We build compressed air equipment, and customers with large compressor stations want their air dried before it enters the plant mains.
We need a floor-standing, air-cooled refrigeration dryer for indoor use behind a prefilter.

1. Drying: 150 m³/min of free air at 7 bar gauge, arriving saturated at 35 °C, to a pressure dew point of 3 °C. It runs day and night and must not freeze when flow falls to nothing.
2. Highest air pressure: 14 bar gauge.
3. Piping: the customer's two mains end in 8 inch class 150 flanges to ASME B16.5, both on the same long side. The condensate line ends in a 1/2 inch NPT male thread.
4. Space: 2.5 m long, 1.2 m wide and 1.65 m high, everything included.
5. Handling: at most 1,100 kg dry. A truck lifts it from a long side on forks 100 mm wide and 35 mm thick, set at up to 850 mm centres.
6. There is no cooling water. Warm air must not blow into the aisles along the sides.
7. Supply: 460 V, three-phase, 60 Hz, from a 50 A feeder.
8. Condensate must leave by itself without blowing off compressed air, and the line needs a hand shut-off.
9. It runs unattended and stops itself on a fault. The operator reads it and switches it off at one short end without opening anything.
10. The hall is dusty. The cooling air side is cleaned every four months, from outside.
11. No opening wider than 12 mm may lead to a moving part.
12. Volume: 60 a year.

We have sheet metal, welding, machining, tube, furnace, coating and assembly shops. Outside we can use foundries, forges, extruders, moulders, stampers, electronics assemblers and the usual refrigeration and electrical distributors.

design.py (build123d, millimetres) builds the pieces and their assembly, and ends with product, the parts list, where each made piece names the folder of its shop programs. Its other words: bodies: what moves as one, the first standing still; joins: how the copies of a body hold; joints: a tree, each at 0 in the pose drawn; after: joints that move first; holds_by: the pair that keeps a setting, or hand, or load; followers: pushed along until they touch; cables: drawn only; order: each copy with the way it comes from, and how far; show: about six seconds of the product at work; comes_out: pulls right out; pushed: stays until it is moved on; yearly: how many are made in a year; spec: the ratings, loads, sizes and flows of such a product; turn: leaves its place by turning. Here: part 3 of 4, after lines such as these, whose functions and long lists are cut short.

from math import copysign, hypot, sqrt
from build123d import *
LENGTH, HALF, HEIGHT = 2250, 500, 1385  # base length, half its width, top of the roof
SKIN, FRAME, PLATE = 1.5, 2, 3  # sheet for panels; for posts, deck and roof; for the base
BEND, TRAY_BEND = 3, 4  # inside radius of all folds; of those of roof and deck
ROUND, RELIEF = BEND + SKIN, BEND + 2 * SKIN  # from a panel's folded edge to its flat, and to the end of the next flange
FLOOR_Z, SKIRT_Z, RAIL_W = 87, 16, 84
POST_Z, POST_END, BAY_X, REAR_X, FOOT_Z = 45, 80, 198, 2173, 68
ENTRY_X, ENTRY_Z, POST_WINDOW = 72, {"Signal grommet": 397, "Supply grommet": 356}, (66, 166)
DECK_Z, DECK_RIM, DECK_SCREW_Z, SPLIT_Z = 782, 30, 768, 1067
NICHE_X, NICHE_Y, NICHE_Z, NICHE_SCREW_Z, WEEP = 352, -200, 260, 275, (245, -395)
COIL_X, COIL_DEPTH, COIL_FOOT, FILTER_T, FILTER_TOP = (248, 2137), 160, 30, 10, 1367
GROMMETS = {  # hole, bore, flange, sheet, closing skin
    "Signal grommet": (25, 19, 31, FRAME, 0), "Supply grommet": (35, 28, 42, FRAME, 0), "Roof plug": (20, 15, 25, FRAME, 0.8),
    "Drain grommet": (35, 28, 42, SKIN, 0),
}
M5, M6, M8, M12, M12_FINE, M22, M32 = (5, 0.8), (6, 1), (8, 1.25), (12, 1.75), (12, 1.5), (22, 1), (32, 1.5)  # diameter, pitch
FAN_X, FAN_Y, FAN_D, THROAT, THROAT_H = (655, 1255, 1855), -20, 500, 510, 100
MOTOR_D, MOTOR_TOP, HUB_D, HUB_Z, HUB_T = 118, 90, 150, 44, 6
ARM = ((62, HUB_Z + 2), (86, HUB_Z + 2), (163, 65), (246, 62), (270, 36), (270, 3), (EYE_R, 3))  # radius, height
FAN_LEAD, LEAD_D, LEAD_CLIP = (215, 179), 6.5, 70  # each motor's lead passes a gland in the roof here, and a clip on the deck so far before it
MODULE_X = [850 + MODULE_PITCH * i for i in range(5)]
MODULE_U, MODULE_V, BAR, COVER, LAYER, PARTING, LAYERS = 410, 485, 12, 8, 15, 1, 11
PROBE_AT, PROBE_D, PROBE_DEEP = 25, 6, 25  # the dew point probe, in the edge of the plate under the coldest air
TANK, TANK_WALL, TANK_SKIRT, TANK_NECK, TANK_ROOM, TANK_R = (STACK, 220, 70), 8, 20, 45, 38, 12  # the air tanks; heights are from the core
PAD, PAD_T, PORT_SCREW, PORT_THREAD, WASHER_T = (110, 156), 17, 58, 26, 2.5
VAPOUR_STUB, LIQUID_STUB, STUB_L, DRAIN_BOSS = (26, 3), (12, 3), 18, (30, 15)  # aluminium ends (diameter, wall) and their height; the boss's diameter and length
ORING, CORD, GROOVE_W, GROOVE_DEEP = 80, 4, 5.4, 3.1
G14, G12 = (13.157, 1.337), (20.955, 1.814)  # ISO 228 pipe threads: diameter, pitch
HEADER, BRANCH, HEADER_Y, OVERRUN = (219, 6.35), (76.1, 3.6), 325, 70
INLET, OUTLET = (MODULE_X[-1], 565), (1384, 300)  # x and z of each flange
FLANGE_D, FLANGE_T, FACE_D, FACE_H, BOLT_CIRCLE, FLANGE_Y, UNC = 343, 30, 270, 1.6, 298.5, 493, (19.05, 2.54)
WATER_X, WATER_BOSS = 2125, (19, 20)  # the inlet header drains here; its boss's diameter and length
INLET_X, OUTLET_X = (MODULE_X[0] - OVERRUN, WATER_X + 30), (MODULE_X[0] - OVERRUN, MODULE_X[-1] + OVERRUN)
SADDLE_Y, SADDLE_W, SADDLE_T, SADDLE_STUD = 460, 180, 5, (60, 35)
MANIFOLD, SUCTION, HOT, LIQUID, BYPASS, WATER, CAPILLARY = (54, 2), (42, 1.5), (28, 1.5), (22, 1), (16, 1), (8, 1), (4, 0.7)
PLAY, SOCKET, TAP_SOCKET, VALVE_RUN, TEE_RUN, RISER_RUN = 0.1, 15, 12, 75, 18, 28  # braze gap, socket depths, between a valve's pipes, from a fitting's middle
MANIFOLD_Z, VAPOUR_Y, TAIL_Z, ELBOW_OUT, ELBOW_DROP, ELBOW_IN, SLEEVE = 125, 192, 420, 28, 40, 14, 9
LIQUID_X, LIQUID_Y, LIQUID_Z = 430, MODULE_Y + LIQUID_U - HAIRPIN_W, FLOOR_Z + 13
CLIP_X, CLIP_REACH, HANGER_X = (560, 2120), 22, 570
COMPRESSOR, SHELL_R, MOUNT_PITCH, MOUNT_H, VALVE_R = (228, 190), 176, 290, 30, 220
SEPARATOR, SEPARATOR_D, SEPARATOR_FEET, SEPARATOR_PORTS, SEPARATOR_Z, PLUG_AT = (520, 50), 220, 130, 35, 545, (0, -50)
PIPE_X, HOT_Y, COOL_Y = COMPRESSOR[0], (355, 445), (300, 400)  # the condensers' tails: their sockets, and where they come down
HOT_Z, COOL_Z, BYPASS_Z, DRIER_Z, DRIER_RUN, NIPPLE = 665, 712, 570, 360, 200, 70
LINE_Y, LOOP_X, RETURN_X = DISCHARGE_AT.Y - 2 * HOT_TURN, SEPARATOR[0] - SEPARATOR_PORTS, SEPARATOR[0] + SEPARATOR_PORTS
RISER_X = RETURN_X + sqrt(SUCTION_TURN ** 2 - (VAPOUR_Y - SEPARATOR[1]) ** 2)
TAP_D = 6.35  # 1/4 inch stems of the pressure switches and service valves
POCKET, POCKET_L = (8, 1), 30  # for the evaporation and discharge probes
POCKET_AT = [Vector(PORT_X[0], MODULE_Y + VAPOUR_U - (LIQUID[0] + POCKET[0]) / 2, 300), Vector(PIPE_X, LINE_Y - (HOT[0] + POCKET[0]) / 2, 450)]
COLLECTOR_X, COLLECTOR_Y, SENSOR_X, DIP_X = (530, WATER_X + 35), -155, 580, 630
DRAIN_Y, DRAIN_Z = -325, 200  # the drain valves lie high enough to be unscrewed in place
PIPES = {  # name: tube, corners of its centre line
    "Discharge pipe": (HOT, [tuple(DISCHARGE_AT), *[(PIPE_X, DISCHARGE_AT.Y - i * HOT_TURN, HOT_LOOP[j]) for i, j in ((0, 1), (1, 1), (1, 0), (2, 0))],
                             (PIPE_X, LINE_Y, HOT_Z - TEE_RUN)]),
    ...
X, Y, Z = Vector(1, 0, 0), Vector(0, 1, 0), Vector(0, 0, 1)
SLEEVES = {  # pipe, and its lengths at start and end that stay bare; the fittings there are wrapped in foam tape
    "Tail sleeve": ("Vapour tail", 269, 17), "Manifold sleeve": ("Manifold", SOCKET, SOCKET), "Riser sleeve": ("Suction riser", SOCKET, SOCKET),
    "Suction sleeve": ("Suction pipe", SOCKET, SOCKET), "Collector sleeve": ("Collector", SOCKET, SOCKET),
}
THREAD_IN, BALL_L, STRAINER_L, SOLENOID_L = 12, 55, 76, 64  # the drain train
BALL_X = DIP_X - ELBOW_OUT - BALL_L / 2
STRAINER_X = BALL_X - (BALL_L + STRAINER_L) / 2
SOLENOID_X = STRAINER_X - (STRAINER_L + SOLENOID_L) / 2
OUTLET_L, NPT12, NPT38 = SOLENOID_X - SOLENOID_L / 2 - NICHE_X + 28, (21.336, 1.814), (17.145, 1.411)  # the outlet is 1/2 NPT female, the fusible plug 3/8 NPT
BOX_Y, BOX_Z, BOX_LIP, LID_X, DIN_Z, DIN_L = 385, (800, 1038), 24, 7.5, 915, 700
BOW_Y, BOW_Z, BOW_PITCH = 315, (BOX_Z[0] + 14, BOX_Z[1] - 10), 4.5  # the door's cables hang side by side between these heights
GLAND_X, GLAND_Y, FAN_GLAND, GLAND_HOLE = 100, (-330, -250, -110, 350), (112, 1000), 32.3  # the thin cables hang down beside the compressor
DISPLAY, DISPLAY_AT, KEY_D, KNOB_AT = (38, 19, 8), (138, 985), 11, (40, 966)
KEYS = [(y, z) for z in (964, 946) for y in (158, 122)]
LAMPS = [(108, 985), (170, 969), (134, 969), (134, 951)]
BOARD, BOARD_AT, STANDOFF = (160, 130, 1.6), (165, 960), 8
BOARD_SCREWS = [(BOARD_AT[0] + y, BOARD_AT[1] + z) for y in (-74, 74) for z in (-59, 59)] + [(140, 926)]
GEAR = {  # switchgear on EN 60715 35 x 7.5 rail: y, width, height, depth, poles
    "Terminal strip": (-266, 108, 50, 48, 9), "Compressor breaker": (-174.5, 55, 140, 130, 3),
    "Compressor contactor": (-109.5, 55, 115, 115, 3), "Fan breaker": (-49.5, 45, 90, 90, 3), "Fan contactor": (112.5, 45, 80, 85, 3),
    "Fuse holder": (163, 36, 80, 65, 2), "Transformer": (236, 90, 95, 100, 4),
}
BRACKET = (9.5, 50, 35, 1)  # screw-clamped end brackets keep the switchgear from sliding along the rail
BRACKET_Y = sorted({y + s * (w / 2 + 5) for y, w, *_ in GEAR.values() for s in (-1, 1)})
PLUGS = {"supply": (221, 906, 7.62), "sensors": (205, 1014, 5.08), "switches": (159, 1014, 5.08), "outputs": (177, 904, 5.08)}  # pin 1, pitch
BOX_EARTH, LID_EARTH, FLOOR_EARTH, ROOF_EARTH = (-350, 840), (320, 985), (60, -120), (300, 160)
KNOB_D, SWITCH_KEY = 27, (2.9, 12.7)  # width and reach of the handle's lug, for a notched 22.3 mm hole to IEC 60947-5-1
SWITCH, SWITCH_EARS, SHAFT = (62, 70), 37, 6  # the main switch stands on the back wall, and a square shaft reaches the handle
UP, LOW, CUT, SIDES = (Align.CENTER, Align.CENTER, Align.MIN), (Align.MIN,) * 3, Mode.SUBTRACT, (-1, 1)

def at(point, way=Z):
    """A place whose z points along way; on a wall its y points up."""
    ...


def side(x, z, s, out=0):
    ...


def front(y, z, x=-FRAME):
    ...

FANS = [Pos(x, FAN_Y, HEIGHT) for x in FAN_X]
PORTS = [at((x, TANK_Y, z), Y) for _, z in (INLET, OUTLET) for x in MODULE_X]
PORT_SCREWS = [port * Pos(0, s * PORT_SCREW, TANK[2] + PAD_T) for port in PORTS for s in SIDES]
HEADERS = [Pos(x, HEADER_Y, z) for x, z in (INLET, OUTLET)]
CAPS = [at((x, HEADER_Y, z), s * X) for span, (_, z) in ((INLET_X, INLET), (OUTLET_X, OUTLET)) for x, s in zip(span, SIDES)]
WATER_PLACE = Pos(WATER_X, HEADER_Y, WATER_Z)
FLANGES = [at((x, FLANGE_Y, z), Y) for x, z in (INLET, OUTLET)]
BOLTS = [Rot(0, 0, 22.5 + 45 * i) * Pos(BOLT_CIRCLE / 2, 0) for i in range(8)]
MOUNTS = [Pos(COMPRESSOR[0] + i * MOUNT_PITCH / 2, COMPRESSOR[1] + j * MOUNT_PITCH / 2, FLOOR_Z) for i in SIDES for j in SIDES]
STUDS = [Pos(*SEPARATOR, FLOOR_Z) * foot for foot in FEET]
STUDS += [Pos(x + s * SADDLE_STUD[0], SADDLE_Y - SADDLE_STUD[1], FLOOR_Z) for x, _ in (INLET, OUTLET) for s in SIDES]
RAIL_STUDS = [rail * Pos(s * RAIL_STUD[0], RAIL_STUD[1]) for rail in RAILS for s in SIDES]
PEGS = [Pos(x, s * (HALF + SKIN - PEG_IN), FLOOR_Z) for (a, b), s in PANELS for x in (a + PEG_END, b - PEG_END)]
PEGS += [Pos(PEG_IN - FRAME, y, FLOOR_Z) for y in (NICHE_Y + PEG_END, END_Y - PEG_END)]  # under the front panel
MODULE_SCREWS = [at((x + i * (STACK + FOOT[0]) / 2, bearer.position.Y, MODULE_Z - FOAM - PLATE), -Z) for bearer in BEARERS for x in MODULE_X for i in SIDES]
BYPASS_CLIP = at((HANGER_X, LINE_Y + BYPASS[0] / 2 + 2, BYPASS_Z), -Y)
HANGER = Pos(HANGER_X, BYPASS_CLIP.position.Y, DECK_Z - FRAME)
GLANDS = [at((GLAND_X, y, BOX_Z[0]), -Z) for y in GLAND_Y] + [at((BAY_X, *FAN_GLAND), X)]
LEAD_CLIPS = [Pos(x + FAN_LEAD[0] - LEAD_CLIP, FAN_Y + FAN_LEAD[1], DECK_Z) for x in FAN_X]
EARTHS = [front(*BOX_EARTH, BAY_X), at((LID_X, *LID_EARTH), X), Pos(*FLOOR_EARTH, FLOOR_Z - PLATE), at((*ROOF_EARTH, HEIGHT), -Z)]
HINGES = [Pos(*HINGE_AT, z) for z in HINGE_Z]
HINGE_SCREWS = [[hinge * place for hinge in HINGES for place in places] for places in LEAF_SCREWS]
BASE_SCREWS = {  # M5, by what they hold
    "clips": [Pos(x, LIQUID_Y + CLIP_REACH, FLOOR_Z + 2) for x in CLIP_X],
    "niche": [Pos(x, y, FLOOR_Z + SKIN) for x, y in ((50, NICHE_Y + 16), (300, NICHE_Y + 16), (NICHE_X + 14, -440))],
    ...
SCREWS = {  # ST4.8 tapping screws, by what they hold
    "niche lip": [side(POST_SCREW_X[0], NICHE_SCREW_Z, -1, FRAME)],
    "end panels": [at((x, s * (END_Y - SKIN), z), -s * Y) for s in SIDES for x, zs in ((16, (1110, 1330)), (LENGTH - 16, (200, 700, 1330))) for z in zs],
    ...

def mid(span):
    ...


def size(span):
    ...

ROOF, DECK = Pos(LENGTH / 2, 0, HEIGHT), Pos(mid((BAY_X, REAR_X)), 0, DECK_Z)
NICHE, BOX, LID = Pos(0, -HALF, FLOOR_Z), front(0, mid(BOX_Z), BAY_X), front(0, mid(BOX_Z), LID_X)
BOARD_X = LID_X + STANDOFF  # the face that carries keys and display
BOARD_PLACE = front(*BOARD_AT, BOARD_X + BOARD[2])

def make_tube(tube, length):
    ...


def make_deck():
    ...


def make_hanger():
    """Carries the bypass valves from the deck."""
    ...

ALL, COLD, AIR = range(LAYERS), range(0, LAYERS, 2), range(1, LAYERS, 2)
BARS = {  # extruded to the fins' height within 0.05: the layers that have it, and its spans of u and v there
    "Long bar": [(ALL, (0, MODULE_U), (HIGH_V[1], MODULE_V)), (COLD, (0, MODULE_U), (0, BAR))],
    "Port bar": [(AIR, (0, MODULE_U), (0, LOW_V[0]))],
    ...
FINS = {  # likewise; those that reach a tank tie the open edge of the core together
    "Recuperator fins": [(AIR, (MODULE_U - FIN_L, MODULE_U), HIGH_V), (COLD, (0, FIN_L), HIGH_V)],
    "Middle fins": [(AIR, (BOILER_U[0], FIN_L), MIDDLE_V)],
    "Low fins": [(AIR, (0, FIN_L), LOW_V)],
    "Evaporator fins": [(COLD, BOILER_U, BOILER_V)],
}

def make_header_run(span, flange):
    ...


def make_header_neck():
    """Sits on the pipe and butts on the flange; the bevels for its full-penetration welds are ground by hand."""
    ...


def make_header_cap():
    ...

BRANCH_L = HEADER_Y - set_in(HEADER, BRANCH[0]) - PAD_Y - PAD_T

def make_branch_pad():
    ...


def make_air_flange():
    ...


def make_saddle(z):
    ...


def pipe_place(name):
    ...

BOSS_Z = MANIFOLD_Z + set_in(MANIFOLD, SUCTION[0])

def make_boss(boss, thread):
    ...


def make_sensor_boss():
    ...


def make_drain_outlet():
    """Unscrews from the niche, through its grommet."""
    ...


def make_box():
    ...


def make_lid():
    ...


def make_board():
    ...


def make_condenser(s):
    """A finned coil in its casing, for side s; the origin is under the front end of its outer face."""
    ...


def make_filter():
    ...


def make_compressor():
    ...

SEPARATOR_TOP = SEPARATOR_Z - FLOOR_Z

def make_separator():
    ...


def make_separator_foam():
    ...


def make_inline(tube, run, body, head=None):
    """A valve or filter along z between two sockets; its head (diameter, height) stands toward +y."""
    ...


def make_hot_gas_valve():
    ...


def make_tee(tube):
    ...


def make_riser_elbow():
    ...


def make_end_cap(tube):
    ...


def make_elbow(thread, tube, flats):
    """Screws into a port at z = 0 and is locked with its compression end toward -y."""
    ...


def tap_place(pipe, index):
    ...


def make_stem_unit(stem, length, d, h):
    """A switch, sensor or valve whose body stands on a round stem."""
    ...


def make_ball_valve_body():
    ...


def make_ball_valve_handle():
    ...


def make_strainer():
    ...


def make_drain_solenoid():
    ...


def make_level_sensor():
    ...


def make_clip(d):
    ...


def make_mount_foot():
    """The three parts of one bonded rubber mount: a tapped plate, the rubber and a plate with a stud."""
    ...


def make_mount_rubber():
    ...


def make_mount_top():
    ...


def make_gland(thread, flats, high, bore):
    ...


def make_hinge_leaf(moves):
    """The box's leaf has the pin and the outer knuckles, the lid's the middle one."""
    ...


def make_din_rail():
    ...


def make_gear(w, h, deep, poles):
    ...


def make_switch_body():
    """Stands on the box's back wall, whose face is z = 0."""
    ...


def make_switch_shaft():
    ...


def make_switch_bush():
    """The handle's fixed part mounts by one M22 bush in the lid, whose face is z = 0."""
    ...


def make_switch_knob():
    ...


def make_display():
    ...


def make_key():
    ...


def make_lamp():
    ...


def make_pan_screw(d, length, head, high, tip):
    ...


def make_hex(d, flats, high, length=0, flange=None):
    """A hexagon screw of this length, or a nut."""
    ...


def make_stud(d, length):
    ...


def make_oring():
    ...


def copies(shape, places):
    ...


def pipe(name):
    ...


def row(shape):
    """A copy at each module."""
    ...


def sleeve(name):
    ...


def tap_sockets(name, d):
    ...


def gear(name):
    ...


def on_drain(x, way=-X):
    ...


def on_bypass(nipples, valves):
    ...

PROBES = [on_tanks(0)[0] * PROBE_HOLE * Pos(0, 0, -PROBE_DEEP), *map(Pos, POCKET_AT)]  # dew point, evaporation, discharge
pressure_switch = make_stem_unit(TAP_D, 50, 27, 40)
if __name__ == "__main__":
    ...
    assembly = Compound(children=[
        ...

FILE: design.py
        *copies(make_hex(8, 13, 8, 35, 17), MODULE_SCREWS),  # Module screw

        HEADERS[0] * make_header_run(INLET_X, INLET),  # Inlet header-1

        HEADERS[1] * make_header_run(OUTLET_X, OUTLET),  # Outlet header-1
        *copies(make_header_neck(), HEADERS),  # Header neck

        *copies(make_header_cap(), CAPS),  # Header cap
        WATER_PLACE * make_boss(WATER_BOSS, G14),  # Header boss-1
        WATER_PLACE * Rot(0, 180, 0) * make_elbow(G14, WATER, 17),  # Header elbow-1
        *copies(make_tube(BRANCH, BRANCH_L), [port * Pos(0, 0, TANK[2] + PAD_T) for port in PORTS]),  # Branch
        *copies(make_branch_pad(), [port * Pos(0, 0, TANK[2]) for port in PORTS]),  # Branch pad
        *copies(make_oring(), [port * Pos(0, 0, TANK[2] - GROOVE_DEEP + CORD / 2) for port in PORTS]),  # Port O-ring
        *copies(make_tube((24, 5.5), WASHER_T), PORT_SCREWS),  # Port washer
        *copies(Pos(0, 0, WASHER_T) * make_hex(12, 18, 7.5, 40), PORT_SCREWS),  # Port screw
        *copies(make_air_flange(), FLANGES),  # Air flange
        *copies(make_stud(UNC[0], 85), [flange * bolt * Pos(0, 0, 2) for flange in FLANGES for bolt in BOLTS]),  # Flange stud
        Pos(INLET[0], SADDLE_Y, FLOOR_Z) * make_saddle(INLET[1]),  # Inlet saddle-1
        Pos(OUTLET[0], SADDLE_Y, FLOOR_Z) * make_saddle(OUTLET[1]),  # Outlet saddle-1
        *copies(make_hex(8, 13, 8, flange=17.9), [p * Pos(0, 0, z) for places, z in ((STUDS, SADDLE_T), (RAIL_STUDS, PLATE), (MOUNTS, MOUNT_H + 4)) for p in places]),  # Flange nut

        *copies(make_mount_foot(), MOUNTS),  # Mount foot
        *copies(make_mount_rubber(), MOUNTS),  # Compressor mount
        *copies(make_mount_top(), MOUNTS),  # Mount top
        Pos(*COMPRESSOR, FLOOR_Z + MOUNT_H) * make_compressor(),  # Compressor-1
        Pos(*SEPARATOR, FLOOR_Z) * make_separator(),  # Liquid separator-1
        Pos(*SEPARATOR, FLOOR_Z) * make_separator_foam(),  # Separator insulation-1
        Pos(*SEPARATOR, SEPARATOR_Z) * Pos(PLUG_AT) * make_hex(NPT38[0], 19, 9, 11),  # Fusible plug-1
        DECK * make_deck(),  # Deck-1
        Pos(COIL_X[0], -HALF, DECK_Z) * make_condenser(-1),  # Right condenser-1
        Pos(COIL_X[0], HALF, DECK_Z) * make_condenser(1),  # Left condenser-1
        *copies(make_filter(), [side(mid(COIL_X), DECK_Z + SKIN, s) for s in SIDES]),  # Mesh filter
        pipe("Discharge pipe"),  # Discharge pipe-1
        pipe("Hot gas pipe right"),  # Hot gas pipe right-1
        pipe("Hot gas pipe left"),  # Hot gas pipe left-1
        pipe("Liquid pipe right"),  # Liquid pipe right-1
        pipe("Liquid pipe left"),  # Liquid pipe left-1
        pipe("Drier pipe"),  # Drier pipe-1
        pipe("Liquid manifold"),  # Liquid manifold-1
        pipe("Suction riser"),  # Suction riser-1
        pipe("Suction pipe"),  # Suction pipe-1
        pipe("Bypass pipe"),  # Bypass pipe-1
        pipe("Sensing line"),  # Sensing line-1
        pipe("Manifold"),  # Manifold-1
        pipe("Collector"),  # Collector-1
        pipe("Header drain"),  # Header drain-1
        pipe("Dip tube"),  # Dip tube-1
        *row(pipe("Vapour tail")),  # Vapour tail
        *row(pipe("Drain tail")),  # Drain tail
        *tap_sockets("Discharge pipe", BYPASS[0]),  # Bypass socket
        *tap_sockets("Discharge pipe", TAP_D),  # Discharge socket
        *tap_sockets("Liquid manifold", CAPILLARY[0]),  # Capillary socket
        *tap_sockets("Manifold", LIQUID[0]),  # Vapour socket
        *tap_sockets("Suction riser", BYPASS[0]),  # Riser socket
        *tap_sockets("Suction riser", TAP_D),  # Sensing socket
        *tap_sockets("Suction pipe", TAP_D),  # Suction socket
        *tap_sockets("Collector", BYPASS[0]),  # Drain socket
        *tap_sockets("Collector", WATER[0]),  # Header drain socket
        *row(sleeve("Tail sleeve")),  # Tail sleeve
        sleeve("Manifold sleeve"),  # Manifold sleeve-1
        sleeve("Riser sleeve"),  # Riser sleeve-1
        sleeve("Suction sleeve"),  # Suction sleeve-1
        sleeve("Collector sleeve"),  # Collector sleeve-1
        Pos(RISER_X, VAPOUR_Y, MANIFOLD_Z) * make_riser_elbow(),  # Riser elbow-1
        Pos(PIPE_X, LINE_Y, HOT_Z) * Rot(0, 90, 0) * make_tee(HOT),  # Hot gas tee-1
        Pos(PIPE_X, LIQUID_Y, COOL_Z) * make_tee(LIQUID),  # Liquid tee-1
        Pos(LIQUID_X, LIQUID_Y, DRIER_Z) * make_inline(LIQUID, DRIER_RUN, 80),  # Filter drier-1
        Pos(LIQUID_X, LIQUID_Y, DRIER_Z - NIPPLE) * make_tube(LIQUID, NIPPLE),  # Liquid nipple-1
        pipe_place("Liquid manifold") * Rot(0, 0, 180) * make_inline(LIQUID, VALVE_RUN, 40, (42, 50)),  # Liquid solenoid valve-1
        at(PIPES["Liquid manifold"][1][-1], X) * make_end_cap(LIQUID),  # Liquid end cap-1
        *copies(make_clip(LIQUID[0]), [Pos(x, LIQUID_Y, FLOOR_Z) for x in CLIP_X]),  # Pipe clip
        *row(pipe("Capillary")),  # Capillary
        *copies(make_tube(BYPASS, NIPPLE), [on_bypass(i, i) for i in range(2)]),  # Bypass nipple
        BYPASS_CLIP * make_clip(BYPASS[0]),  # Bypass clip-1
        HANGER * make_hanger(),  # Bypass hanger-1
        on_bypass(2, 1) * make_hot_gas_valve(),  # Hot gas valve-1
        on_bypass(1, 0) * make_inline(BYPASS, VALVE_RUN, 34, (42, 50)),  # Bypass solenoid valve-1
        tap_place("Discharge pipe", 2) * pressure_switch,  # High pressure switch-1
        tap_place("Discharge pipe", 3) * pressure_switch,  # Fan pressure switch-1
        tap_place("Suction pipe", 1) * pressure_switch,  # Low pressure switch-1
        *copies(make_stem_unit(TAP_D, 40, 12, 22), [tap_place("Discharge pipe", 1), tap_place("Suction pipe", 0)]),  # Service valve
        *copies(make_end_cap(MANIFOLD), [at(PIPES[name][1][i], way) for name, i, way in (("Manifold", 1, X), ("Collector", 0, -X), ("Collector", 1, X))]),  # Manifold cap
        Pos(SENSOR_X, COLLECTOR_Y, BOSS_Z) * make_sensor_boss(),  # Sensor boss-1
        Pos(SENSOR_X, COLLECTOR_Y, BOSS_Z + 10) * make_level_sensor(),  # Level sensor-1
        Pos(BALL_X, DRAIN_Y, DRAIN_Z) * make_ball_valve_body(),  # Drain valve body-1
        Pos(BALL_X, DRAIN_Y, DRAIN_Z) * make_ball_valve_handle(),  # Drain valve handle-1
        on_drain(STRAINER_X) * make_strainer(),  # Strainer-1
        on_drain(SOLENOID_X) * make_drain_solenoid(),  # Drain solenoid valve-1
        on_drain(SOLENOID_X - SOLENOID_L / 2) * make_drain_outlet(),  # Drain outlet-1
        *copies(make_tube(POCKET, POCKET_L), PROBES[1:]),  # Probe pocket
        *copies(make_stem_unit(PROBE_D - 0.1, POCKET_L, 7, 15), PROBES),  # Temperature probe

        BOX * make_box(),  # Electrical box-1
        LID * make_lid(),  # Box lid-1
        *copies(make_hinge_leaf(False), HINGES),  # Box hinge leaf
        *copies(make_hinge_leaf(True), HINGES),  # Lid hinge leaf
        *copies(make_pan_screw(5, 8, 9.5, 3.7, (2, 0.5)), HINGE_SCREWS[0] + HINGE_SCREWS[1]),  # Hinge screw
        *copies(make_gland(M32, 36, 35, 21), GLANDS),  # Cable gland
        *copies(Pos(0, 0, -7 - SKIN) * make_hex(M32[0], 41, 7), GLANDS),  # Gland nut
        front(0, DIN_Z, BAY_X - SKIN) * make_din_rail(),  # Mounting rail-1
        gear("Terminal strip"),  # Terminal strip-1
        gear("Compressor breaker"),  # Compressor breaker-1
        gear("Compressor contactor"),  # Compressor contactor-1
        gear("Fan breaker"),  # Fan breaker-1
        gear("Fan contactor"),  # Fan contactor-1
        gear("Fuse holder"),  # Fuse holder-1
        gear("Transformer"),  # Transformer-1
        *copies(make_gear(*BRACKET), [front(y, DIN_Z, BAY_X - SKIN) for y in BRACKET_Y]),  # End bracket
        *copies(make_stud(6, 16), EARTHS[:3]),  # Earth stud
        EARTHS[3] * make_stud(6, 16),  # Roof earth stud-1
        *copies(make_hex(6, 10, 5.2), [earth * Pos(0, 0, t) for earth, t in zip(EARTHS, (SKIN, SKIN, PLATE, FRAME))]),  # Earth nut
        front(*KNOB_AT, BAY_X - SKIN) * make_switch_body(),  # Main switch-1
        front(*KNOB_AT, BAY_X - SKIN) * make_switch_shaft(),  # Main switch shaft-1
        front(*KNOB_AT, LID_X) * make_switch_bush(),  # Main switch bush-1
        front(*KNOB_AT, LID_X) * make_tube((KNOB_D, (KNOB_D - M22[0]) / 2), 5),  # Main switch nut-1
        front(*KNOB_AT, LID_X) * make_switch_knob(),  # Main switch knob-1
        *copies(make_tube((4.2, 0.6), STANDOFF), [at((LID_X, *point), X) for point in BOARD_SCREWS]),  # Standoff
        BOARD_PLACE * make_board(),  # Controller board-1
        *copies(make_pan_screw(3, 6, 5.6, 2.4, (1.15, 0.4)), [at((BOARD_X + BOARD[2], *point), X) for point in BOARD_SCREWS]),  # Board screw
        front(*DISPLAY_AT, BOARD_X) * make_display(),  # Display-1
        *copies(make_key(), [front(*point, BOARD_X) for point in KEYS]),  # Key
        *copies(make_lamp(), [front(*point, BOARD_X) for point in LAMPS]),  # LED
    ])


def named(piece, count, group=0):
    """The names of one group of copies."""
    return [f"{piece}-{group * count + i + 1}" for i in range(count)]


def put(names, way=Z, travel=200):
    return {"put": names.split(", ") if isinstance(names, str) else names, "from": list(way), "travel": travel}


def thread_in(names, *moves):
    """A way in with corners, from the place outward."""
    return {"put": names.split(", "), "path": [list(move) for move in moves]}


def wrap(names):
    """Slit foam is opened, closed round what it covers and glued."""
    return {"put": names.split(", ") if isinstance(names, str) else names, "in_place": "opened"}


def group(name, *steps):
    return {"group": name, "steps": list(steps)}


def fasten(names, places, travel=30):
    """A step for each way that these fasteners come from."""
    ways = [tuple(round(c) for c in place.z_axis.direction) for place in places]
    return [put([name for name, own in zip(names, ways) if own == way], way, travel) for way in dict.fromkeys(ways)]


def screw_names(what):
    piece, table = ("Sheet screw", SCREWS) if what in SCREWS else ("Base screw", BASE_SCREWS)
    keys = [key for key, places in table.items() for _ in places]
    return [f"{piece}-{i + 1}" for i, key in enumerate(keys) if key == what]


def screw(what, travel=30):
    return fasten(screw_names(what), (SCREWS | BASE_SCREWS)[what], travel)


def joined(kind, ones, others):
    return [[a, b, kind] for a in ones for b in others]


def paired(kind, ones, others):
    return [[a, b, kind] for a, b in zip(ones, others)]


def chain(kind, names):
    names = names.split(", ") if isinstance(names, str) else names
    return paired(kind, names, names[1:])


def layer_lots(m, i):
    """What lies in one layer, in three lots whose pieces don't touch: upright bars, lying bars, fins."""
    lots = [], [], []
    for name, entries in (BARS | FINS).items():
        every = [(k, j, u, v) for which, u, v in entries for k in range(len(MODULE_X)) for j in which]
        for n, (k, j, u, v) in enumerate(every):
            if (k, j) == (m, i):
                lots[2 if name in FINS else size(u) > size(v)].append(f"{name}-{n + 1}")
    return lots

def module(m):
    """Order and joins of one module. The core is stacked, vacuum brazed and aged; tanks, feet and stubs are TIG welded on, the air tanks are faced in
    one set-up, and the copper tails are silver brazed into the stubs, with a wet rag round the aluminium."""
    covers, sheets = [f"Port cover-{m + 1}", f"Back cover-{m + 1}"], named("Parting sheet", LAYERS + 1, m)
    steps, joins = [put(covers[:1], X), put(sheets[:1], X)], paired("braze", covers, sheets[::LAYERS])
    for i in ALL:
        lots = layer_lots(m, i)
        steps += [put(lot, X) for lot in (*lots, [sheets[i + 1]])]
        joins += joined("braze", sum(lots, []), sheets[i:i + 2])  # the sheets' cladding also fills the butts of the bars, which the jig pushes tight
    shell, pad, boss, elbow, tail, capillary = [f"{name}-{m + 1}" for name in ("Separator shell", "Demister", "Drain boss", "Drain elbow", "Vapour tail", "Capillary")]
    stubs = [[f"{kind} stub-{m + 1}", f"{kind} stub elbow-{m + 1}"] for kind in ("Vapour", "Liquid")]
    tanks, ends, feet = [f"Air tank-{m + 1}", f"Air tank-{m + 6}"], named("Separator end", 2, m), named("Module foot", 2, m)
    joins += joined("weld", [*tanks, shell, *ends], covers)  # the seams run all round, over bars and sheets too
    joins += joined("weld", [shell], [pad, *ends]) + paired("weld", feet, covers) + joined("weld", covers[:1], [boss, stubs[0][0], stubs[1][0]])
    joins += paired("solder", [tail, capillary], [stubs[0][1], stubs[1][1]])
    return [group(f"core {m + 1}", *steps, put(covers[1:], X)), group(f"separator {m + 1}", put([shell]), put([pad], Y), put(ends[:1], -Z), put(ends[1:])),
            group(f"module {m + 1}", put(f"@core {m + 1}"), put(f"@separator {m + 1}", -Y), put(tanks, Y), put([feet[0], boss], -X), put(feet[1:], X),
                  *[put(stub, -X) for stub in stubs], put([tail]), put([capillary], -Z), put([elbow], -X))], joins


def header(h):
    """Order and joins of one MIG welded header; its five pads are then faced in one set-up."""
    run, boss = ("Inlet header-1", "Outlet header-1")[h], [] if h else ["Header boss-1"]
    neck, flange, saddle = f"Header neck-{h + 1}", f"Air flange-{h + 1}", run.replace("header", "saddle")
    caps, branches, pads = named("Header cap", 2, h), named("Branch", 5, h), named("Branch pad", 5, h)
    steps = [put([run]), put([neck], Y), put(caps[:1], -X), put(caps[1:], X), put(branches, -Y), put(pads, -Y), put([flange], Y), put([saddle, *boss], -Z),
             put(named("Flange stud", 8, h), Y), *[put("Header elbow-1", -Z) for _ in boss]]
    return [group(f"header {h + 1}", *steps)], joined("weld", [run], [neck, *caps, *branches, *boss]) + paired("weld", branches, pads) + joined("weld", [neck], [flange, saddle])


UNITS = [module(m) for m in range(5)] + [header(h) for h in range(2)]

GEARS, BRACKETS = [f"{name}-1" for name in GEAR], named("End bracket", len(BRACKET_Y))
FLOOR_STUDS = named("Compressor stud", 4) + named("Floor stud", 10) + ["Earth stud-3"]
JACKET = [f"{name} insulation-1" for name in ("Top", "Side", "Port", "Base")]
COLLECTOR_PIPES = [*named("Drain tail", 5), "Dip tube-1", "Header drain-1"]
DISCHARGE_UNITS, SUCTION_UNITS = ["Service valve-1", "High pressure switch-1", "Fan pressure switch-1"], ["Service valve-2", "Low pressure switch-1"]
PANEL_TIP = {"at": [BEND + PLATE, 0, FLOOR_Z], "axis": [0, -1, 0], "angle": 3}  # the front panel tips on the floor's edge
ORDER = [step for steps, _ in UNITS for step in steps] + [
    group("base", put("Floor-1"), put(FLOOR_STUDS, -Z), put(named("Side rail", 2), -Z), put(named("Cross member", 4), -Z)),
    group("vapour manifold", put("Manifold-1"), put(named("Vapour socket", 5)), put("Riser elbow-1", -X), put("Manifold cap-1", X)),
    group("collector", put("Collector-1"), put([*named("Drain socket", 6), "Header drain socket-1", "Sensor boss-1"]), put(COLLECTOR_PIPES),
          put("Manifold cap-2", -X), put("Manifold cap-3", X)),
    group("liquid manifold", put("Liquid manifold-1"), put(named("Pipe clip", 2), X, 1700), put(named("Capillary socket", 5)), put("Liquid end cap-1", X)),
    group("drain", put("Drain valve body-1, Drain valve handle-1"), put("Drain elbow-6", X), put("Strainer-1", -X), put("Drain solenoid valve-1", -X)),
    group("pack", put(named("Module rail", 2)), put(named("Bearer", 2)), *[put(f"@module {m}", Z, 800) for m in range(5, 0, -1)], put(named("Module screw", 20), -Z, 50),
          put("Probe pocket-1", -X), put("@vapour manifold", -Z), thread_in("@collector", 20 * Y, -400 * Z), put("@liquid manifold", -Z), put("@drain", -Y),
          put(named("Port O-ring", 10), Y), put("@header 2", Y, 600), thread_in("@header 1", 80 * Y, 800 * Z),
          *[thread_in(", ".join(named(kind, 20)), 41 * Y, 55 * X, 700 * Z) for kind in ("Port washer", "Port screw")],
          wrap("Base insulation-1"), wrap("Collector sleeve-1")),  # after the pressure test
    put("@base"), put(named("Panel peg", len(PEGS)) + ["Earth nut-3"]), put("@pack", Z, 800), *screw("clips"),
    thread_in("Flange nut-9", 20 * Z, -200 * X), thread_in("Flange nut-10", 20 * Z, 200 * X),
    *[put([f"{part}-{i}" for part in ("Mount foot", "Compressor mount", "Mount top")], Z, 800) for i in (1, 2, 3, 4)],
    put("Compressor-1, Liquid separator-1", Z, 700), put([f"Flange nut-{i}" for i in (1, 2, 7, 8, 11, 13)], Z, 800),
    thread_in("Flange nut-3, Flange nut-5", 20 * Z, -70 * X, 300 * Y), thread_in("Flange nut-4, Flange nut-6", 20 * Z, 70 * X, 300 * Y),
    thread_in("Flange nut-12, Flange nut-14", 20 * Z, 400 * Y),
    group("bypass pipe", put("Bypass pipe-1"), put("Bypass clip-1", -X)),
    group("hot gas line", put("Discharge pipe-1"), put("Hot gas tee-1"), put("Hot gas pipe right-1", -Y), put("Hot gas pipe left-1", Y),
          put(named("Discharge socket", 3), -X), put(DISCHARGE_UNITS, -X), put("Probe pocket-2", -Y),
          *[put(name, X) for name in ("Bypass socket-1", "Bypass nipple-1", "Bypass solenoid valve-1", "Bypass nipple-2", "Hot gas valve-1", "@bypass pipe")],
          put("Sensing line-1", Y), put("Riser socket-1, Sensing socket-1", Y), put("Suction riser-1", Y)),
    group("liquid line", put("Liquid tee-1"), put("Liquid pipe right-1", -Y), put("Liquid pipe left-1", Y), put("Drier pipe-1", X),
          *[put(name, -Z) for name in ("Filter drier-1", "Liquid nipple-1", "Liquid solenoid valve-1")]),
    group("suction line", put("Suction pipe-1"), put(named("Suction socket", 2), X), put(SUCTION_UNITS, X)),
    put("@hot gas line", Z, 800), put("@liquid line", Z, 800), put("@suction line", Z, 800), put("Bypass hanger-1", Z, 300), *screw("bypass clip"),
    put("Level sensor-1, Fusible plug-1", Z, 800), thread_in("Temperature probe-3", 40 * Z, -300 * Y), put("Temperature probe-1", -X, 30), put("Temperature probe-2", Z, 600),
    wrap("Port insulation-1"), wrap("Manifold sleeve-1"), wrap(named("Tail sleeve", 5)),  # once the riser is brazed in
    put(named("Face insulation", 2), Z, 600), put("Side insulation-1", -Y), put("Top insulation-1"),
    group("niche", put("Drain niche-1"), put("Drain grommet-1", -X)), put("@niche", -X, 450), *screw("niche"), put("Drain outlet-1", -X, 450),
    put("Front right post-1", -X - Y), put("Front left post-1", Y - X), put("Rear right post-1", X - Y), put("Rear left post-1", X + Y),
    *screw("post sides"), *screw("post ends"), *screw("niche lip"),
    put("Rear panel-1", X), put("Upper front panel-1", -X), *screw("end panels", 300), put("Deck-1", Z, 700),
    *[thread_in(name, 30 * place.z_axis.direction, -40 * Z, copysign(200, place.position.Y) * Y) for name, place in zip(screw_names("deck"), SCREWS["deck"])],
    put(named("Lead clip", 3), Z, 700), *screw("lead clips", 700), *screw("hanger", 700), put("Front bulkhead-1, Rear bulkhead-1", Z, 700), *screw("bulkheads"), *screw("bulkhead foot", 700),
    *[group(f"centre {i + 1}", put(f"Centre panel-{i + 1}"), put(named("Panel stud", 2, i), s * Y)) for i, s in enumerate(SIDES)],
    put("@centre 1", -Y), put("@centre 2", Y), *screw("centre panels"),
    *[thread_in(f"Panel nut-{s + (i + 1) // 2 + 2}", -25 * s * Y, -30 * Z, 80 * i * X, 200 * s * Y) for s in SIDES for i in SIDES],
    thread_in("Right condenser-1", -17 * Y, 800 * Z), thread_in("Left condenser-1", 17 * Y, 800 * Z), *screw("condensers"),
    wrap("Separator insulation-1"), wrap("Riser sleeve-1, Suction sleeve-1"),  # once the circuit is shut, tested, evacuated and charged with R407C
    group("controller", put("Controller board-1"), put(["Display-1", *named("Key", 4), *named("LED", 4)], -X)),
    group("lid", put("Box lid-1"), put(named("Standoff", 5) + ["Earth stud-2"], -X), put("Earth nut-2", X), put("@controller", X), put(named("Board screw", 5), X),
          put("Main switch bush-1", X), put("Main switch nut-1", -X), put("Main switch knob-1", -X),
          *[put(f"Box hinge leaf-{i}, Lid hinge leaf-{i}", -X) for i in (1, 2)], put(named("Hinge screw", 4, 1), X)),
    group("box", put("Electrical box-1"), put("Earth stud-1", X), put("Earth nut-1", -X), put(named("Cable gland", 4), -Z), put(named("Gland nut", 4), Z, 20),
          put("Cable gland-5", X), put("Gland nut-5", -X, 300), put("Mounting rail-1", -X, 300), put("Main switch-1, Main switch shaft-1", -X, 300),
          *screw("rail"), *screw("switch"), put(GEARS, -X, 300), put(BRACKETS, -X, 300), put("@lid", -X), put(named("Hinge screw", 4), Y), *screw("lid")),
    put("@box", -X, 300), *screw("box"),
    put("Signal grommet-1, Supply grommet-1", -Y),
    group("roof", put("Roof-1"), put(named("Inlet ring", 3) + named("Clinch nut", 12), -Z), put(named("Roof gland", 3) + ["Roof plug-1", "Roof earth stud-1"]),
          put(named("Roof gland nut", 3) + ["Earth nut-4"], -Z),
          *[put(f"Fan guard-{f}, Fan motor-{f}, Impeller-{f}") for f in (1, 2, 3)], put(named("Guard washer", 12)), put(named("Guard screw", 12))),
    put("@roof"), *screw("roof"),
    thread_in("Short side panel-1, Long side panel-1", 11 * Z, -200 * Y), thread_in("Short side panel-2, Outlet side panel-1, Inlet side panel-1", 11 * Z, 200 * Y),
    *screw("side panels"),
    *[step for i, s in enumerate(SIDES) for step in (put(f"Mesh filter-{i + 1}", s * Y), put(f"Front filter strip-{i + 1}, Rear filter strip-{i + 1}", s * Y))],
    *screw("strips"), thread_in("Front panel-1", 11 * Z, -200 * X) | {"turn": PANEL_TIP}, *screw("front panel"),
]
JOINS = [join for _, joins in UNITS for join in joins] + [
    *joined("weld", ["Floor-1"], named("Side rail", 2) + named("Cross member", 4)),  # MIG
    *joined("weld", named("Side rail", 2), named("Cross member", 4)), *joined("weld", ["Roof-1"], named("Inlet ring", 3)),
    # self-clinching studs, nuts and standoffs: the sheet flows into a groove under their heads
    *[join for i in range(2) for join in joined("press", named("Panel stud", 2, i), [f"Centre panel-{i + 1}"])],
    *joined("press", FLOOR_STUDS, ["Floor-1"]), *paired("press", [*named("Earth stud", 2), "Roof earth stud-1"], ["Electrical box-1", "Box lid-1", "Roof-1"]),
    *joined("press", ["Roof-1"], named("Clinch nut", 12)), *joined("press", ["Box lid-1"], named("Standoff", 5)),
    *paired("rests", named("Mesh filter", 2), ["Right condenser-1", "Left condenser-1"]),  # each stands in the casing, behind its strips
    *joined("snap", ["Mounting rail-1"], GEARS + BRACKETS),  # each has a sprung catch of its own, and the brackets' screws then clamp them to the rail
    *joined("solder", ["Controller board-1"], ["Display-1", *named("Key", 4), *named("LED", 4)]),
    *paired("glue", ["Separator end-1", *named("Probe pocket", 2)], named("Temperature probe", 3)),  # heat-conducting silicone
    *chain("glue", "Drain valve body-1, Strainer-1, Drain solenoid valve-1, Drain outlet-1"),  # screwed in with anaerobic sealant
    *paired("glue", ["Level sensor-1", "Fusible plug-1"], ["Sensor boss-1", "Liquid separator-1"]),  # screwed in with anaerobic sealant
    *joined("glue", JACKET, named("Face insulation", 2)), *paired("glue", JACKET, ["Port cover-1", "Separator end-2", "Port cover-1", "Port cover-1"]),
    *paired("glue", named("Tail sleeve", 5), named("Vapour tail", 5)), ["Separator insulation-1", "Liquid separator-1", "glue"],
    *[[f"{name}-1", f"{main}-1", "glue"] for name, (main, *_) in SLEEVES.items() if name != "Tail sleeve"],
    *[join for h in range(2) for join in joined("glue", named("Flange stud", 8, h), [f"Air flange-{h + 1}"])],  # threadlocker
    *paired("glue", named("Guard screw", 12), named("Clinch nut", 12)),  # threadlocker
    # each drain elbow's own nut drives a ferrule into the tube
    *paired("crimp", COLLECTOR_PIPES, [*named("Drain elbow", 6), "Header elbow-1"]),
    # the pipework is silver brazed by torch, not soft soldered
    *chain("solder", "Compressor-1, Discharge pipe-1, Hot gas tee-1, Hot gas pipe right-1, Right condenser-1, Liquid pipe right-1, Liquid tee-1, Drier pipe-1, "
                     "Filter drier-1, Liquid nipple-1, Liquid solenoid valve-1, Liquid manifold-1, Liquid end cap-1"),
    *chain("solder", "Hot gas tee-1, Hot gas pipe left-1, Left condenser-1, Liquid pipe left-1, Liquid tee-1"),
    *chain("solder", "Manifold cap-1, Manifold-1, Riser elbow-1, Suction riser-1, Liquid separator-1, Suction pipe-1, Compressor-1"),
    *chain("solder", "Discharge pipe-1, Bypass socket-1, Bypass nipple-1, Bypass solenoid valve-1, Bypass nipple-2, Hot gas valve-1, Bypass pipe-1, Riser socket-1, Suction riser-1"),
    *chain("solder", "Hot gas valve-1, Sensing line-1, Sensing socket-1, Suction riser-1"),
    *joined("solder", ["Collector-1"], ["Manifold cap-2", "Manifold cap-3", "Sensor boss-1"]), *paired("solder", ["Vapour tail-1", "Discharge pipe-1"], named("Probe pocket", 2)),
    *[join for main, sockets, branches in (
        ("Discharge pipe-1", named("Discharge socket", 3), DISCHARGE_UNITS), ("Suction pipe-1", named("Suction socket", 2), SUCTION_UNITS),
        ("Liquid manifold-1", named("Capillary socket", 5), named("Capillary", 5)), ("Manifold-1", named("Vapour socket", 5), named("Vapour tail", 5)),
        ("Collector-1", [*named("Drain socket", 6), "Header drain socket-1"], COLLECTOR_PIPES),
    ) for join in joined("solder", [main], sockets) + paired("solder", sockets, branches)],
]


# ---- Wiring. A stop is a point and a direction; at a terminal the direction is the way out
def cable(d, finish, *stops):
    """A stop lies on the cabinet, unless it names another body."""
    *run, (end, way, *body) = stops
    return {"d": d, "finish": finish, "through": [[(*body, "cabinet")[0], list(point), list(way)] for point, way, *body in (*run, (end, -way, *body))]}


def terminal(name, s, pole):
    """On top of a piece of switchgear for s = 1, under it for s = -1."""
    if name == "Main switch":
        return Vector(BAY_X - 45, KNOB_AT[0] + 18 * (pole - 1), KNOB_AT[1] + s * SWITCH[0] / 2), s * Z
    y, w, h, deep, poles = GEAR[name]
    return Vector(BAY_X - deep + 25, y + (pole - (poles - 1) / 2) * w / poles, DIN_Z + s * h / 2), s * Z


def coil(name, s=-1):
    """Behind a contactor's main terminals: its coil below, its auxiliary contact above."""
    point, way = terminal(name, s, 1)
    return point + 45 * X, way


def u_turn(start, r=35):
    """From a terminal toward the door, and back past its switchgear."""
    point, way = start
    return [start, (point + r * (way - X), -X), (point - 2 * r * X, -way)]


def loop(layer, nest):
    """The slack at the door's hinges: a bow from the top of the door to the bottom of the box, which twists and flattens as the door opens."""
    x, inset = earth(1)[0].X + BOW_PITCH * layer, BOW_PITCH * nest
    return [(Vector(x, BOW_Y, BOW_Z[1] - inset), Y, "door"), (Vector(x, BOW_Y, BOW_Z[0] + inset), -Y, "cabinet")]


def plug(name, pin):
    """From a plug of the controller to the loop."""
    y, z, pitch = PLUGS[name]
    return [(Vector(BOARD_X + BOARD[2] + 12, y + pitch * (pin - 1), z), X, "door"), *loop(pin, (list(PLUGS).index(name) - 1) % len(PLUGS))]


def wire(d, finish, a, b, lane):
    """Runs along the box at the height of its lane."""
    way = copysign(1, b[0].Y - a[0].Y) * Y
    return cable(d, finish, a, *[(Vector(p.X + (v.X * 20), p.Y, lane) + way * step, way) for (p, v), step in ((a, 10), (b, -10))], b)


def wires(one, other, s, poles, d):
    return [wire(d, "black plastic", terminal(one, s, i), terminal(other, s, i), (1005 if s > 0 else 835) + 8 * s * i) for i in range(poles)]


def down(gland, i=0):
    """Out through a gland in the bottom of the box; with a multi-hole insert it grips ten thin cables."""
    spot = Vector(GLAND_X, GLAND_Y[gland]) + (Vector(7.5, 0).rotate(Axis.Z, 40 * i) if i else Vector())
    return [(spot + z * Z, -Z) for z in (BOX_Z[0] + 15, BOX_Z[0] - 45)]


def field(i, start, *stops):
    """A control cable to the service side lies on the niche's roof, clear of the hot gas pipes; its ties are left off."""
    return cable(4, "grey plastic", *start, (Vector(50, -200, 815 + 4 * i), -Y), *down(1, i),
                 *[(Vector(x, -300 - 5 * i, NICHE_Z + 2), X) for x in (BAY_X, NICHE_X - ROUND)], *stops)


def tip(place, length, way=Z):
    return (place * Pos(way * length)).position, (place * Pos(way)).position - place.position


def earth(i):
    """The ring terminal on an earth stud, and the way out from it."""
    way = (Z, Y, Y, -Y)[i]
    return tip(EARTHS[i], 11)[0] + 4 * way, way


def fan_lead(f):
    """From the fan contactor through the bulkhead, along the deck to its clip, through a gland in the roof and up one arm of the guard; its ties there are left off."""
    hub, out, side_by_side, lie = FANS[f].position, (X + Y).normalized(), Vector(0, 5).rotate(Axis.X, 120 * f), DECK_Z + LEAD_D / 2 + 2
    return cable(LEAD_D, "black rubber", *u_turn(terminal("Fan contactor", -1, f)),
                 *[(Vector(x, *FAN_GLAND) + side_by_side, X) for x in (BAY_X - 20, BAY_X + 45)],
                 *[(Vector(x, 120 - 8 * f, lie), X) for x in (420, hub.X - 50)],
                 *[(Vector(LEAD_CLIPS[f].position.X + x, FAN_Y + FAN_LEAD[1], lie), X) for x in (-10, 10)],
                 *[(hub + Vector(*FAN_LEAD, z), Z) for z in (lie + LEAD_CLIP - HEIGHT, -20, 30)],
                 *[(hub + out * r + (z + 2) * Z, -out) for r, z in (ARM[3], ARM[2])], (hub + out * MOTOR_D / 2 + (HUB_Z + 14) * Z, out))


CABLES = [
    # the supply, four cores of 6 AWG; the installer lays it on from the post
    cable(21, "black rubber", (Vector(ENTRY_X, -HALF - FRAME, ENTRY_Z["Supply grommet"]), Y), (Vector(GLAND_X, -400, 450), Z),
          *[(point, Z) for point, _ in down(0)[::-1]], terminal("Terminal strip", -1, 1)),
    # earth wires to box, base, lid, the 24 V return and roof take five of the strip's twelve earth clamps;
    # the earth cores of the supply, compressor, heater and three fans take six more, and run within their cables
    cable(5, "green plastic", terminal("Terminal strip", -1, 4), earth(0)),
    cable(5, "green plastic", terminal("Terminal strip", -1, 5), *down(1), (Vector(FLOOR_EARTH[0], FLOOR_EARTH[1] + 40, 300), -Z), earth(2)),
    cable(5, "green plastic", (*earth(1), "door"), loop(0, 0)[1], (Vector(40, -200, BOW_Z[0]), -Y), terminal("Terminal strip", -1, 3)),
    wire(2.5, "green plastic", terminal("Terminal strip", 1, 4), terminal("Transformer", 1, 3), 1029),
    cable(4, "green plastic", terminal("Terminal strip", 1, 5), (Vector(165, -200, 1020), Y), (Vector(165, 70, 1020), Y),
          *[(Vector(x, *FAN_GLAND), X) for x in (BAY_X - 20, BAY_X + 45)], (Vector(ROOF_EARTH[0], FAN_GLAND[0], 1300), Z), earth(3)),
    # 460 V
    *[wire(7, "black plastic", terminal("Terminal strip", 1, i), terminal("Main switch", 1, i), 1012 + 8 * i) for i in range(3)],
    *wires("Main switch", "Compressor breaker", -1, 3, 7), *wires("Compressor breaker", "Compressor contactor", 1, 3, 7),
    *wires("Main switch", "Fan breaker", -1, 3, 3), *wires("Fan breaker", "Fan contactor", 1, 3, 3),
    *wires("Main switch", "Fuse holder", -1, 2, 3), *wires("Fuse holder", "Transformer", 1, 2, 3),
    # compressor, crankcase heater and fans
    cable(17, "black rubber", terminal("Compressor contactor", -1, 1), *down(2)[1:], *[(Vector(GLAND_X, y, 680), Y) for y in (-35, 315)],
          *[(Vector(GLAND_X, 390, z), -Z) for z in (605, 525)], (Vector(COMPRESSOR[0] - 55, 390, 450), -X)),
    cable(6, "black rubber", *u_turn(terminal("Fuse holder", 1, 1)), *down(3, 4),
          *[(Vector(22, COMPRESSOR[1], z), -Z) for z in (560, 220)], tip(Pos(*COMPRESSOR, FLOOR_Z + MOUNT_H + 68), SHELL_R + 3, -X)),
    *[fan_lead(f) for f in range(3)],
    # 24 V; a grey cable carries lead and return, and the level sensor's has three cores
    *[cable(2.5, "red plastic", *plug("supply", i + 1), terminal("Transformer", -1, i + 2)) for i in range(2)],
    *[cable(4, "grey plastic", *plug("outputs", 4), (Vector(80, GEAR[name][0] + 60, 835), -Y), coil(name)) for name in ("Compressor contactor", "Fan contactor")],
    # the high pressure switch lies in series with the compressor contactor's coil, and the fan switch with the fan contactor's
    *[cable(4, "grey plastic", coil(name), (Vector(GLAND_X + 50, -180, 825), -Y), *down(1, i), tip(tap_place("Discharge pipe", i + 1), 90))
      for i, name in ((1, "Compressor contactor"), (2, "Fan contactor"))],
    # the compressor's protector module is fed by the transformer, and its contact lies in series with the compressor contactor's coil too
    *[cable(4, "grey plastic", *start, *down(3, i), (Vector(70, 340 + 10 * i, 660), -Z), (Vector(COMPRESSOR[0] - 55, 390, 360 + 15 * i), -X))
      for i, start in ((2, [terminal("Transformer", -1, 2)]), (3, [coil("Compressor contactor"), (Vector(150, -40, 825), Y), (Vector(GLAND_X, 200, 850), Y)]))],
    cable(4, "grey plastic", *plug("switches", 1), (Vector(30, 60, 835), -Y), (Vector(45, -10, 930), Z), (Vector(110, -60, 1025), -Y), coil("Compressor contactor", 1)),
    # the low pressure switch's cable passes the compressor on the floor, clear of its hot shell
    cable(4, "grey plastic", *plug("switches", 3), (Vector(75, 280, 850), X), *down(3, 1), (Vector(70, 380, 660), -Z),
          *[(Vector(x, 450, FLOOR_Z + 2), X) for x in (BAY_X, 520)], (Vector(640, 400, 400), Z), tip(tap_place("Suction pipe", 1), 90)),
    field(3, plug("outputs", 3), (Vector(400, -340, 450), Z), tip(on_bypass(1, 0) * Pos(0, 57, VALVE_RUN / 2), 21, -X)),
    field(4, plug("outputs", 3), tip(pipe_place("Liquid manifold") * Pos(0, 0, VALVE_RUN / 2), 82, -Y)),
    field(5, plug("outputs", 2), tip(on_drain(SOLENOID_X), 66, Y)),
    field(6, plug("switches", 4), (Vector(500, -240, 300), X), tip(Pos(SENSOR_X, COLLECTOR_Y, BOSS_Z + 10), 60)),
    field(7, plug("sensors", 1), (Vector(480, -400, 230), X), tip(PROBES[0], 45)),

    field(8, plug("sensors", 2), (Vector(620, -200, 400), X), (POCKET_AT[0] + Vector(0, -60, 130), Y), tip(PROBES[1], 45)),
    cable(4, "grey plastic", *plug("sensors", 3), (Vector(50, -200, 851), -Y), *down(1, 9), (POCKET_AT[1] + Vector(-20, -30, 130), -Z), tip(PROBES[2], 45)),
]


def made(material, finish, names):
    return {name: {"folder": name.lower().replace(" ", "_"), "material": material, "finish": finish} for name in names.split(", ")}


def threads(*items):
    """Each is (male, (diameter, pitch), from, to); a number stands for a point on z."""
    return [{"male": male, "d": d, "pitch": pitch} | {key: list(p) if isinstance(p, tuple) else [0, 0, p] for key, p in (("from", a), ("to", b))}
            for male, (d, pitch), a, b in items]


def bought(name, material, finish, grams, *items):
    return {"bought": name, "material": material, "finish": finish, "grams": grams, "threads": threads(*items)}


def grommet(hole, bore, flange, t, skin):
    name = f"rubber grommet{', blind,' if skin else ''} for a {hole} mm hole, {hole} x {bore}, {t} mm panel"
    return bought(name, "rubber", "black rubber", hole / 10)


GREY = "#dcdedd paint"
FAN_UNIT = "axial fan 500 mm on its wire guard with finger wires at most 8 mm apart, external rotor motor with its own thermal cut-out, 460 V three-phase 1150 W"
MOUNT_UNIT = "rubber buffer mount 30 x 30 M8, stud 20 mm and tapped hole, chloroprene"
GLAND_UNIT = "cable gland M32 x 1.5, cable 11 to 21 mm or a multi-hole insert, nylon"
HANDLE_UNIT, HINGE_UNIT = "door coupling handle for a 6 mm square shaft, interlocks when on", "enclosure hinge 50 mm, steel, opens 120 degrees, leaves tapped M5"
SWITCH_UNIT, BALL_UNIT = "rotary main switch 63 A 600 V, 3-pole, 0-1, with detent, shrouded terminals and a lockable extension shaft", "drain shut-off valve G1/2, ball type with flat lever, 30 bar"
PIECES = {
    **made("mild steel S235", GREY, "Floor, Side rail, Cross member, Module rail, Inlet header, Outlet header, Header neck, Header cap, Branch, "
                                    "Branch pad, Air flange, Inlet saddle, Outlet saddle"),
    **made("steel DC01", GREY, "Front right post, Front left post, Rear right post, Rear left post, Centre panel, Short side panel, Long side panel, "
                               "Outlet side panel, Inlet side panel, Front panel, Upper front panel, Rear panel, Drain niche, Roof, Inlet ring, "
                               "Front filter strip, Rear filter strip, Electrical box, Box lid"),
    **made("galvanised steel DX51D", "zinc steel", "Deck, Front bulkhead, Rear bulkhead, Bypass hanger"),
    **made("aluminium 6061-T6", "aluminium", "Port cover, Back cover, Separator end, Module foot"),
    **made("aluminium 5052-H32", "aluminium", "Separator shell"),
    **made("aluminium A356", "aluminium", "Air tank"),

    **made("aluminium 3003-H14", "aluminium", ", ".join(BARS | FINS)),
    **made("aluminium 3003 brazing sheet", "aluminium", "Parting sheet"),
    **made("foam", "white foam", "Face insulation, Top insulation, Side insulation, Port insulation, Base insulation"),
    **made("phenolic laminate", "brown plastic", "Bearer"),
    **made("copper", "copper", ", ".join([*PIPES, "Liquid nipple", "Bypass nipple", "Probe pocket"])),
    **made("brass C360", "brass", "Sensor boss, Drain outlet"),
    **made("FR4", "green", "Controller board"),
    **{name: {"bought": size} for name, size in {
        "Sheet screw": "TAPPING 4.8x13", "Panel nut": "ISO4032 M6", "Earth nut": "ISO4032 M6", "Clinch nut": "CLINCH M6",
        "Guard screw": "ISO4017 M6x16", "Port screw": "ISO4017 M12x40", "Port washer": "ISO7089 M12", "Standoff": "STANDOFF M3x8", "Board screw": "ISO7045 M3x6",
        "Compressor stud": "STUD M8x10", "Floor stud": "STUD M8x18", "Earth stud": "STUD M6x16", "Panel peg": "ISO4762 M5x8"}.items()},
    "Panel stud": {"bought": "STUD M6x12", "finish": GREY}, "Roof earth stud": {"bought": "STUD M6x16", "finish": GREY},
    **{f"{name} screw": bought("pan head screw M5 x 8, ISO 7045, zinc plated, with a thread lock patch", "steel", "zinc steel", 3, (True, M5, 0, -8)) for name in ("Base", "Hinge")},
    "Module screw": bought("serrated flange bolt M8 x 35, class 8.8, zinc plated, DIN 6921", "steel", "zinc steel", 21, (True, M8, 0, -35)),
    "Flange nut": bought("serrated flange nut M8, class 8, zinc plated, DIN 6923", "steel", "zinc steel", 8, (False, M8, 0, 8)),
    "Flange stud": bought("stud 3/4-10 UNC x 85, ASTM A193 B7", "steel", "zinc steel", 165, (True, UNC, 0, 85)),
    "Guard washer": bought("thick washer M6, 22 x 3", "steel", "zinc steel", 8),
    "Port O-ring": {"bought": "ORING 80x4", "material": "rubber NBR"},
    **{name: grommet(*sizes) for name, sizes in GROMMETS.items()},
    "Fan guard": bought(FAN_UNIT, "steel", GREY, 2900), "Fan motor": bought(FAN_UNIT, "aluminium", GREY, 6000), "Impeller": bought(FAN_UNIT, "aluminium", GREY, 5000),
    "Compressor": bought("hermetic scroll compressor R407C, 460 V three-phase 31 A, with a protector module that trips on hot windings and wrong phase order, internal relief valve and 80 W crankcase heater", "steel", "black paint", 82000),
    "Mount foot": bought(MOUNT_UNIT, "steel", "zinc steel", 14, (False, M8, 0, 8)),
    "Compressor mount": bought(MOUNT_UNIT, "rubber CR", "black rubber", 21),
    "Mount top": bought(MOUNT_UNIT, "steel", "zinc steel", 18, (True, M8, MOUNT_H, MOUNT_H + 20)),
    "Liquid separator": bought("suction accumulator 14 l, 42 mm solder, 35 bar", "steel", "black paint", 14000, (False, NPT38, (*PLUG_AT, SEPARATOR_TOP), (*PLUG_AT, SEPARATOR_TOP - 14))),
    "Fusible plug": bought("fusible plug 3/8 NPT, melts at 70 C", "brass", "brass", 35, (True, NPT38, 0, -11)),
    "Separator insulation": bought("slit closed-cell foam jacket for a 14 l accumulator, 9 mm", "foam", "black foam", 200),
    **{name: bought(f"slit closed-cell pipe insulation {PIPES[main][0][0]} x {SLEEVE}, cut to length", "foam", "black foam", grams)
       for (name, (main, *_)), grams in zip(SLEEVES.items(), (20, 130, 80, 170, 180))},
    **{f"{name} socket": bought(f"solder saddle {main[0]} mm with a {d:g} mm socket", "copper", "copper", round(d)) for name, main, d in (
        ("Bypass", HOT, BYPASS[0]), ("Discharge", HOT, TAP_D), ("Capillary", LIQUID, CAPILLARY[0]), ("Vapour", MANIFOLD, LIQUID[0]),
        ("Riser", SUCTION, BYPASS[0]), ("Sensing", SUCTION, TAP_D), ("Suction", SUCTION, TAP_D), ("Drain", MANIFOLD, BYPASS[0]), ("Header drain", MANIFOLD, WATER[0]))},
    "Riser elbow": bought("reducing solder elbow 54 x 42 mm", "copper", "copper", 300),
    "Header boss": bought("weld socket G1/4", "mild steel S235", GREY, 25, (False, G14, 0, WATER_BOSS[1])),
    "Right condenser": bought("finned tube condenser coil 1890 x 600, 4 rows, right hand, 32 bar", "copper", "aluminium", 36000),
    "Left condenser": bought("finned tube condenser coil 1890 x 600, 4 rows, left hand, 32 bar", "copper", "aluminium", 36000),
    "Mesh filter": bought("washable mesh air filter 1887 x 581 x 10, in a frame", "aluminium", "#cfd2d3 paint", 2500),
    "Demister": bought("demister pad 20 mm, knitted aluminium wire in a frame, half oval 181 x 310", "aluminium 3003-H14", "aluminium", 220),
    "Drain boss": bought("weld socket G1/2, aluminium", "aluminium 6061-T6", "aluminium", 15, (False, G12, 0, DRAIN_BOSS[1])),
    **{f"{kind} {part}": bought(f"aluminium to copper transition elbow, {stub[0]} mm weld end to {tube[0]} mm solder socket", material, material.split()[0], share * stub[0])
       for kind, stub, tube in (("Vapour", VAPOUR_STUB, LIQUID), ("Liquid", LIQUID_STUB, CAPILLARY))
       for part, material, share in (("stub", "aluminium 3003-H14", 0.5), ("stub elbow", "copper", 3))},
    "Hot gas tee": bought("solder tee 28 mm", "copper", "copper", 110), "Liquid tee": bought("solder tee 22 mm", "copper", "copper", 70),
    "Liquid end cap": bought("solder cap 22 mm", "copper", "copper", 15), "Manifold cap": bought("solder cap 54 mm", "copper", "copper", 110),
    **{f"{name} elbow": bought(f"adjustable elbow {port} with O-ring, ISO 1179, to {tube[0]} mm compression with insert", "stainless steel 316", "stainless steel", grams, (True, thread, 0, -ELBOW_IN))
       for name, port, thread, tube, grams in (("Drain", "G1/2", G12, BYPASS, 190), ("Header", "G1/4", G14, WATER, 90))},
    "Filter drier": bought("liquid line filter drier, 22 mm solder, 42 bar", "steel", "black paint", 1400),
    "Liquid solenoid valve": bought("refrigerant solenoid valve 22 mm solder, normally closed, 24 V 10 W", "brass", "brass", 800),
    "Bypass solenoid valve": bought("refrigerant solenoid valve 16 mm solder, normally closed, 24 V 10 W", "brass", "brass", 600),
    "Hot gas valve": bought("hot gas bypass regulator 16 mm solder, with a 1/4 inch external equaliser, set to 4.6 bar", "brass", "brass", 900),
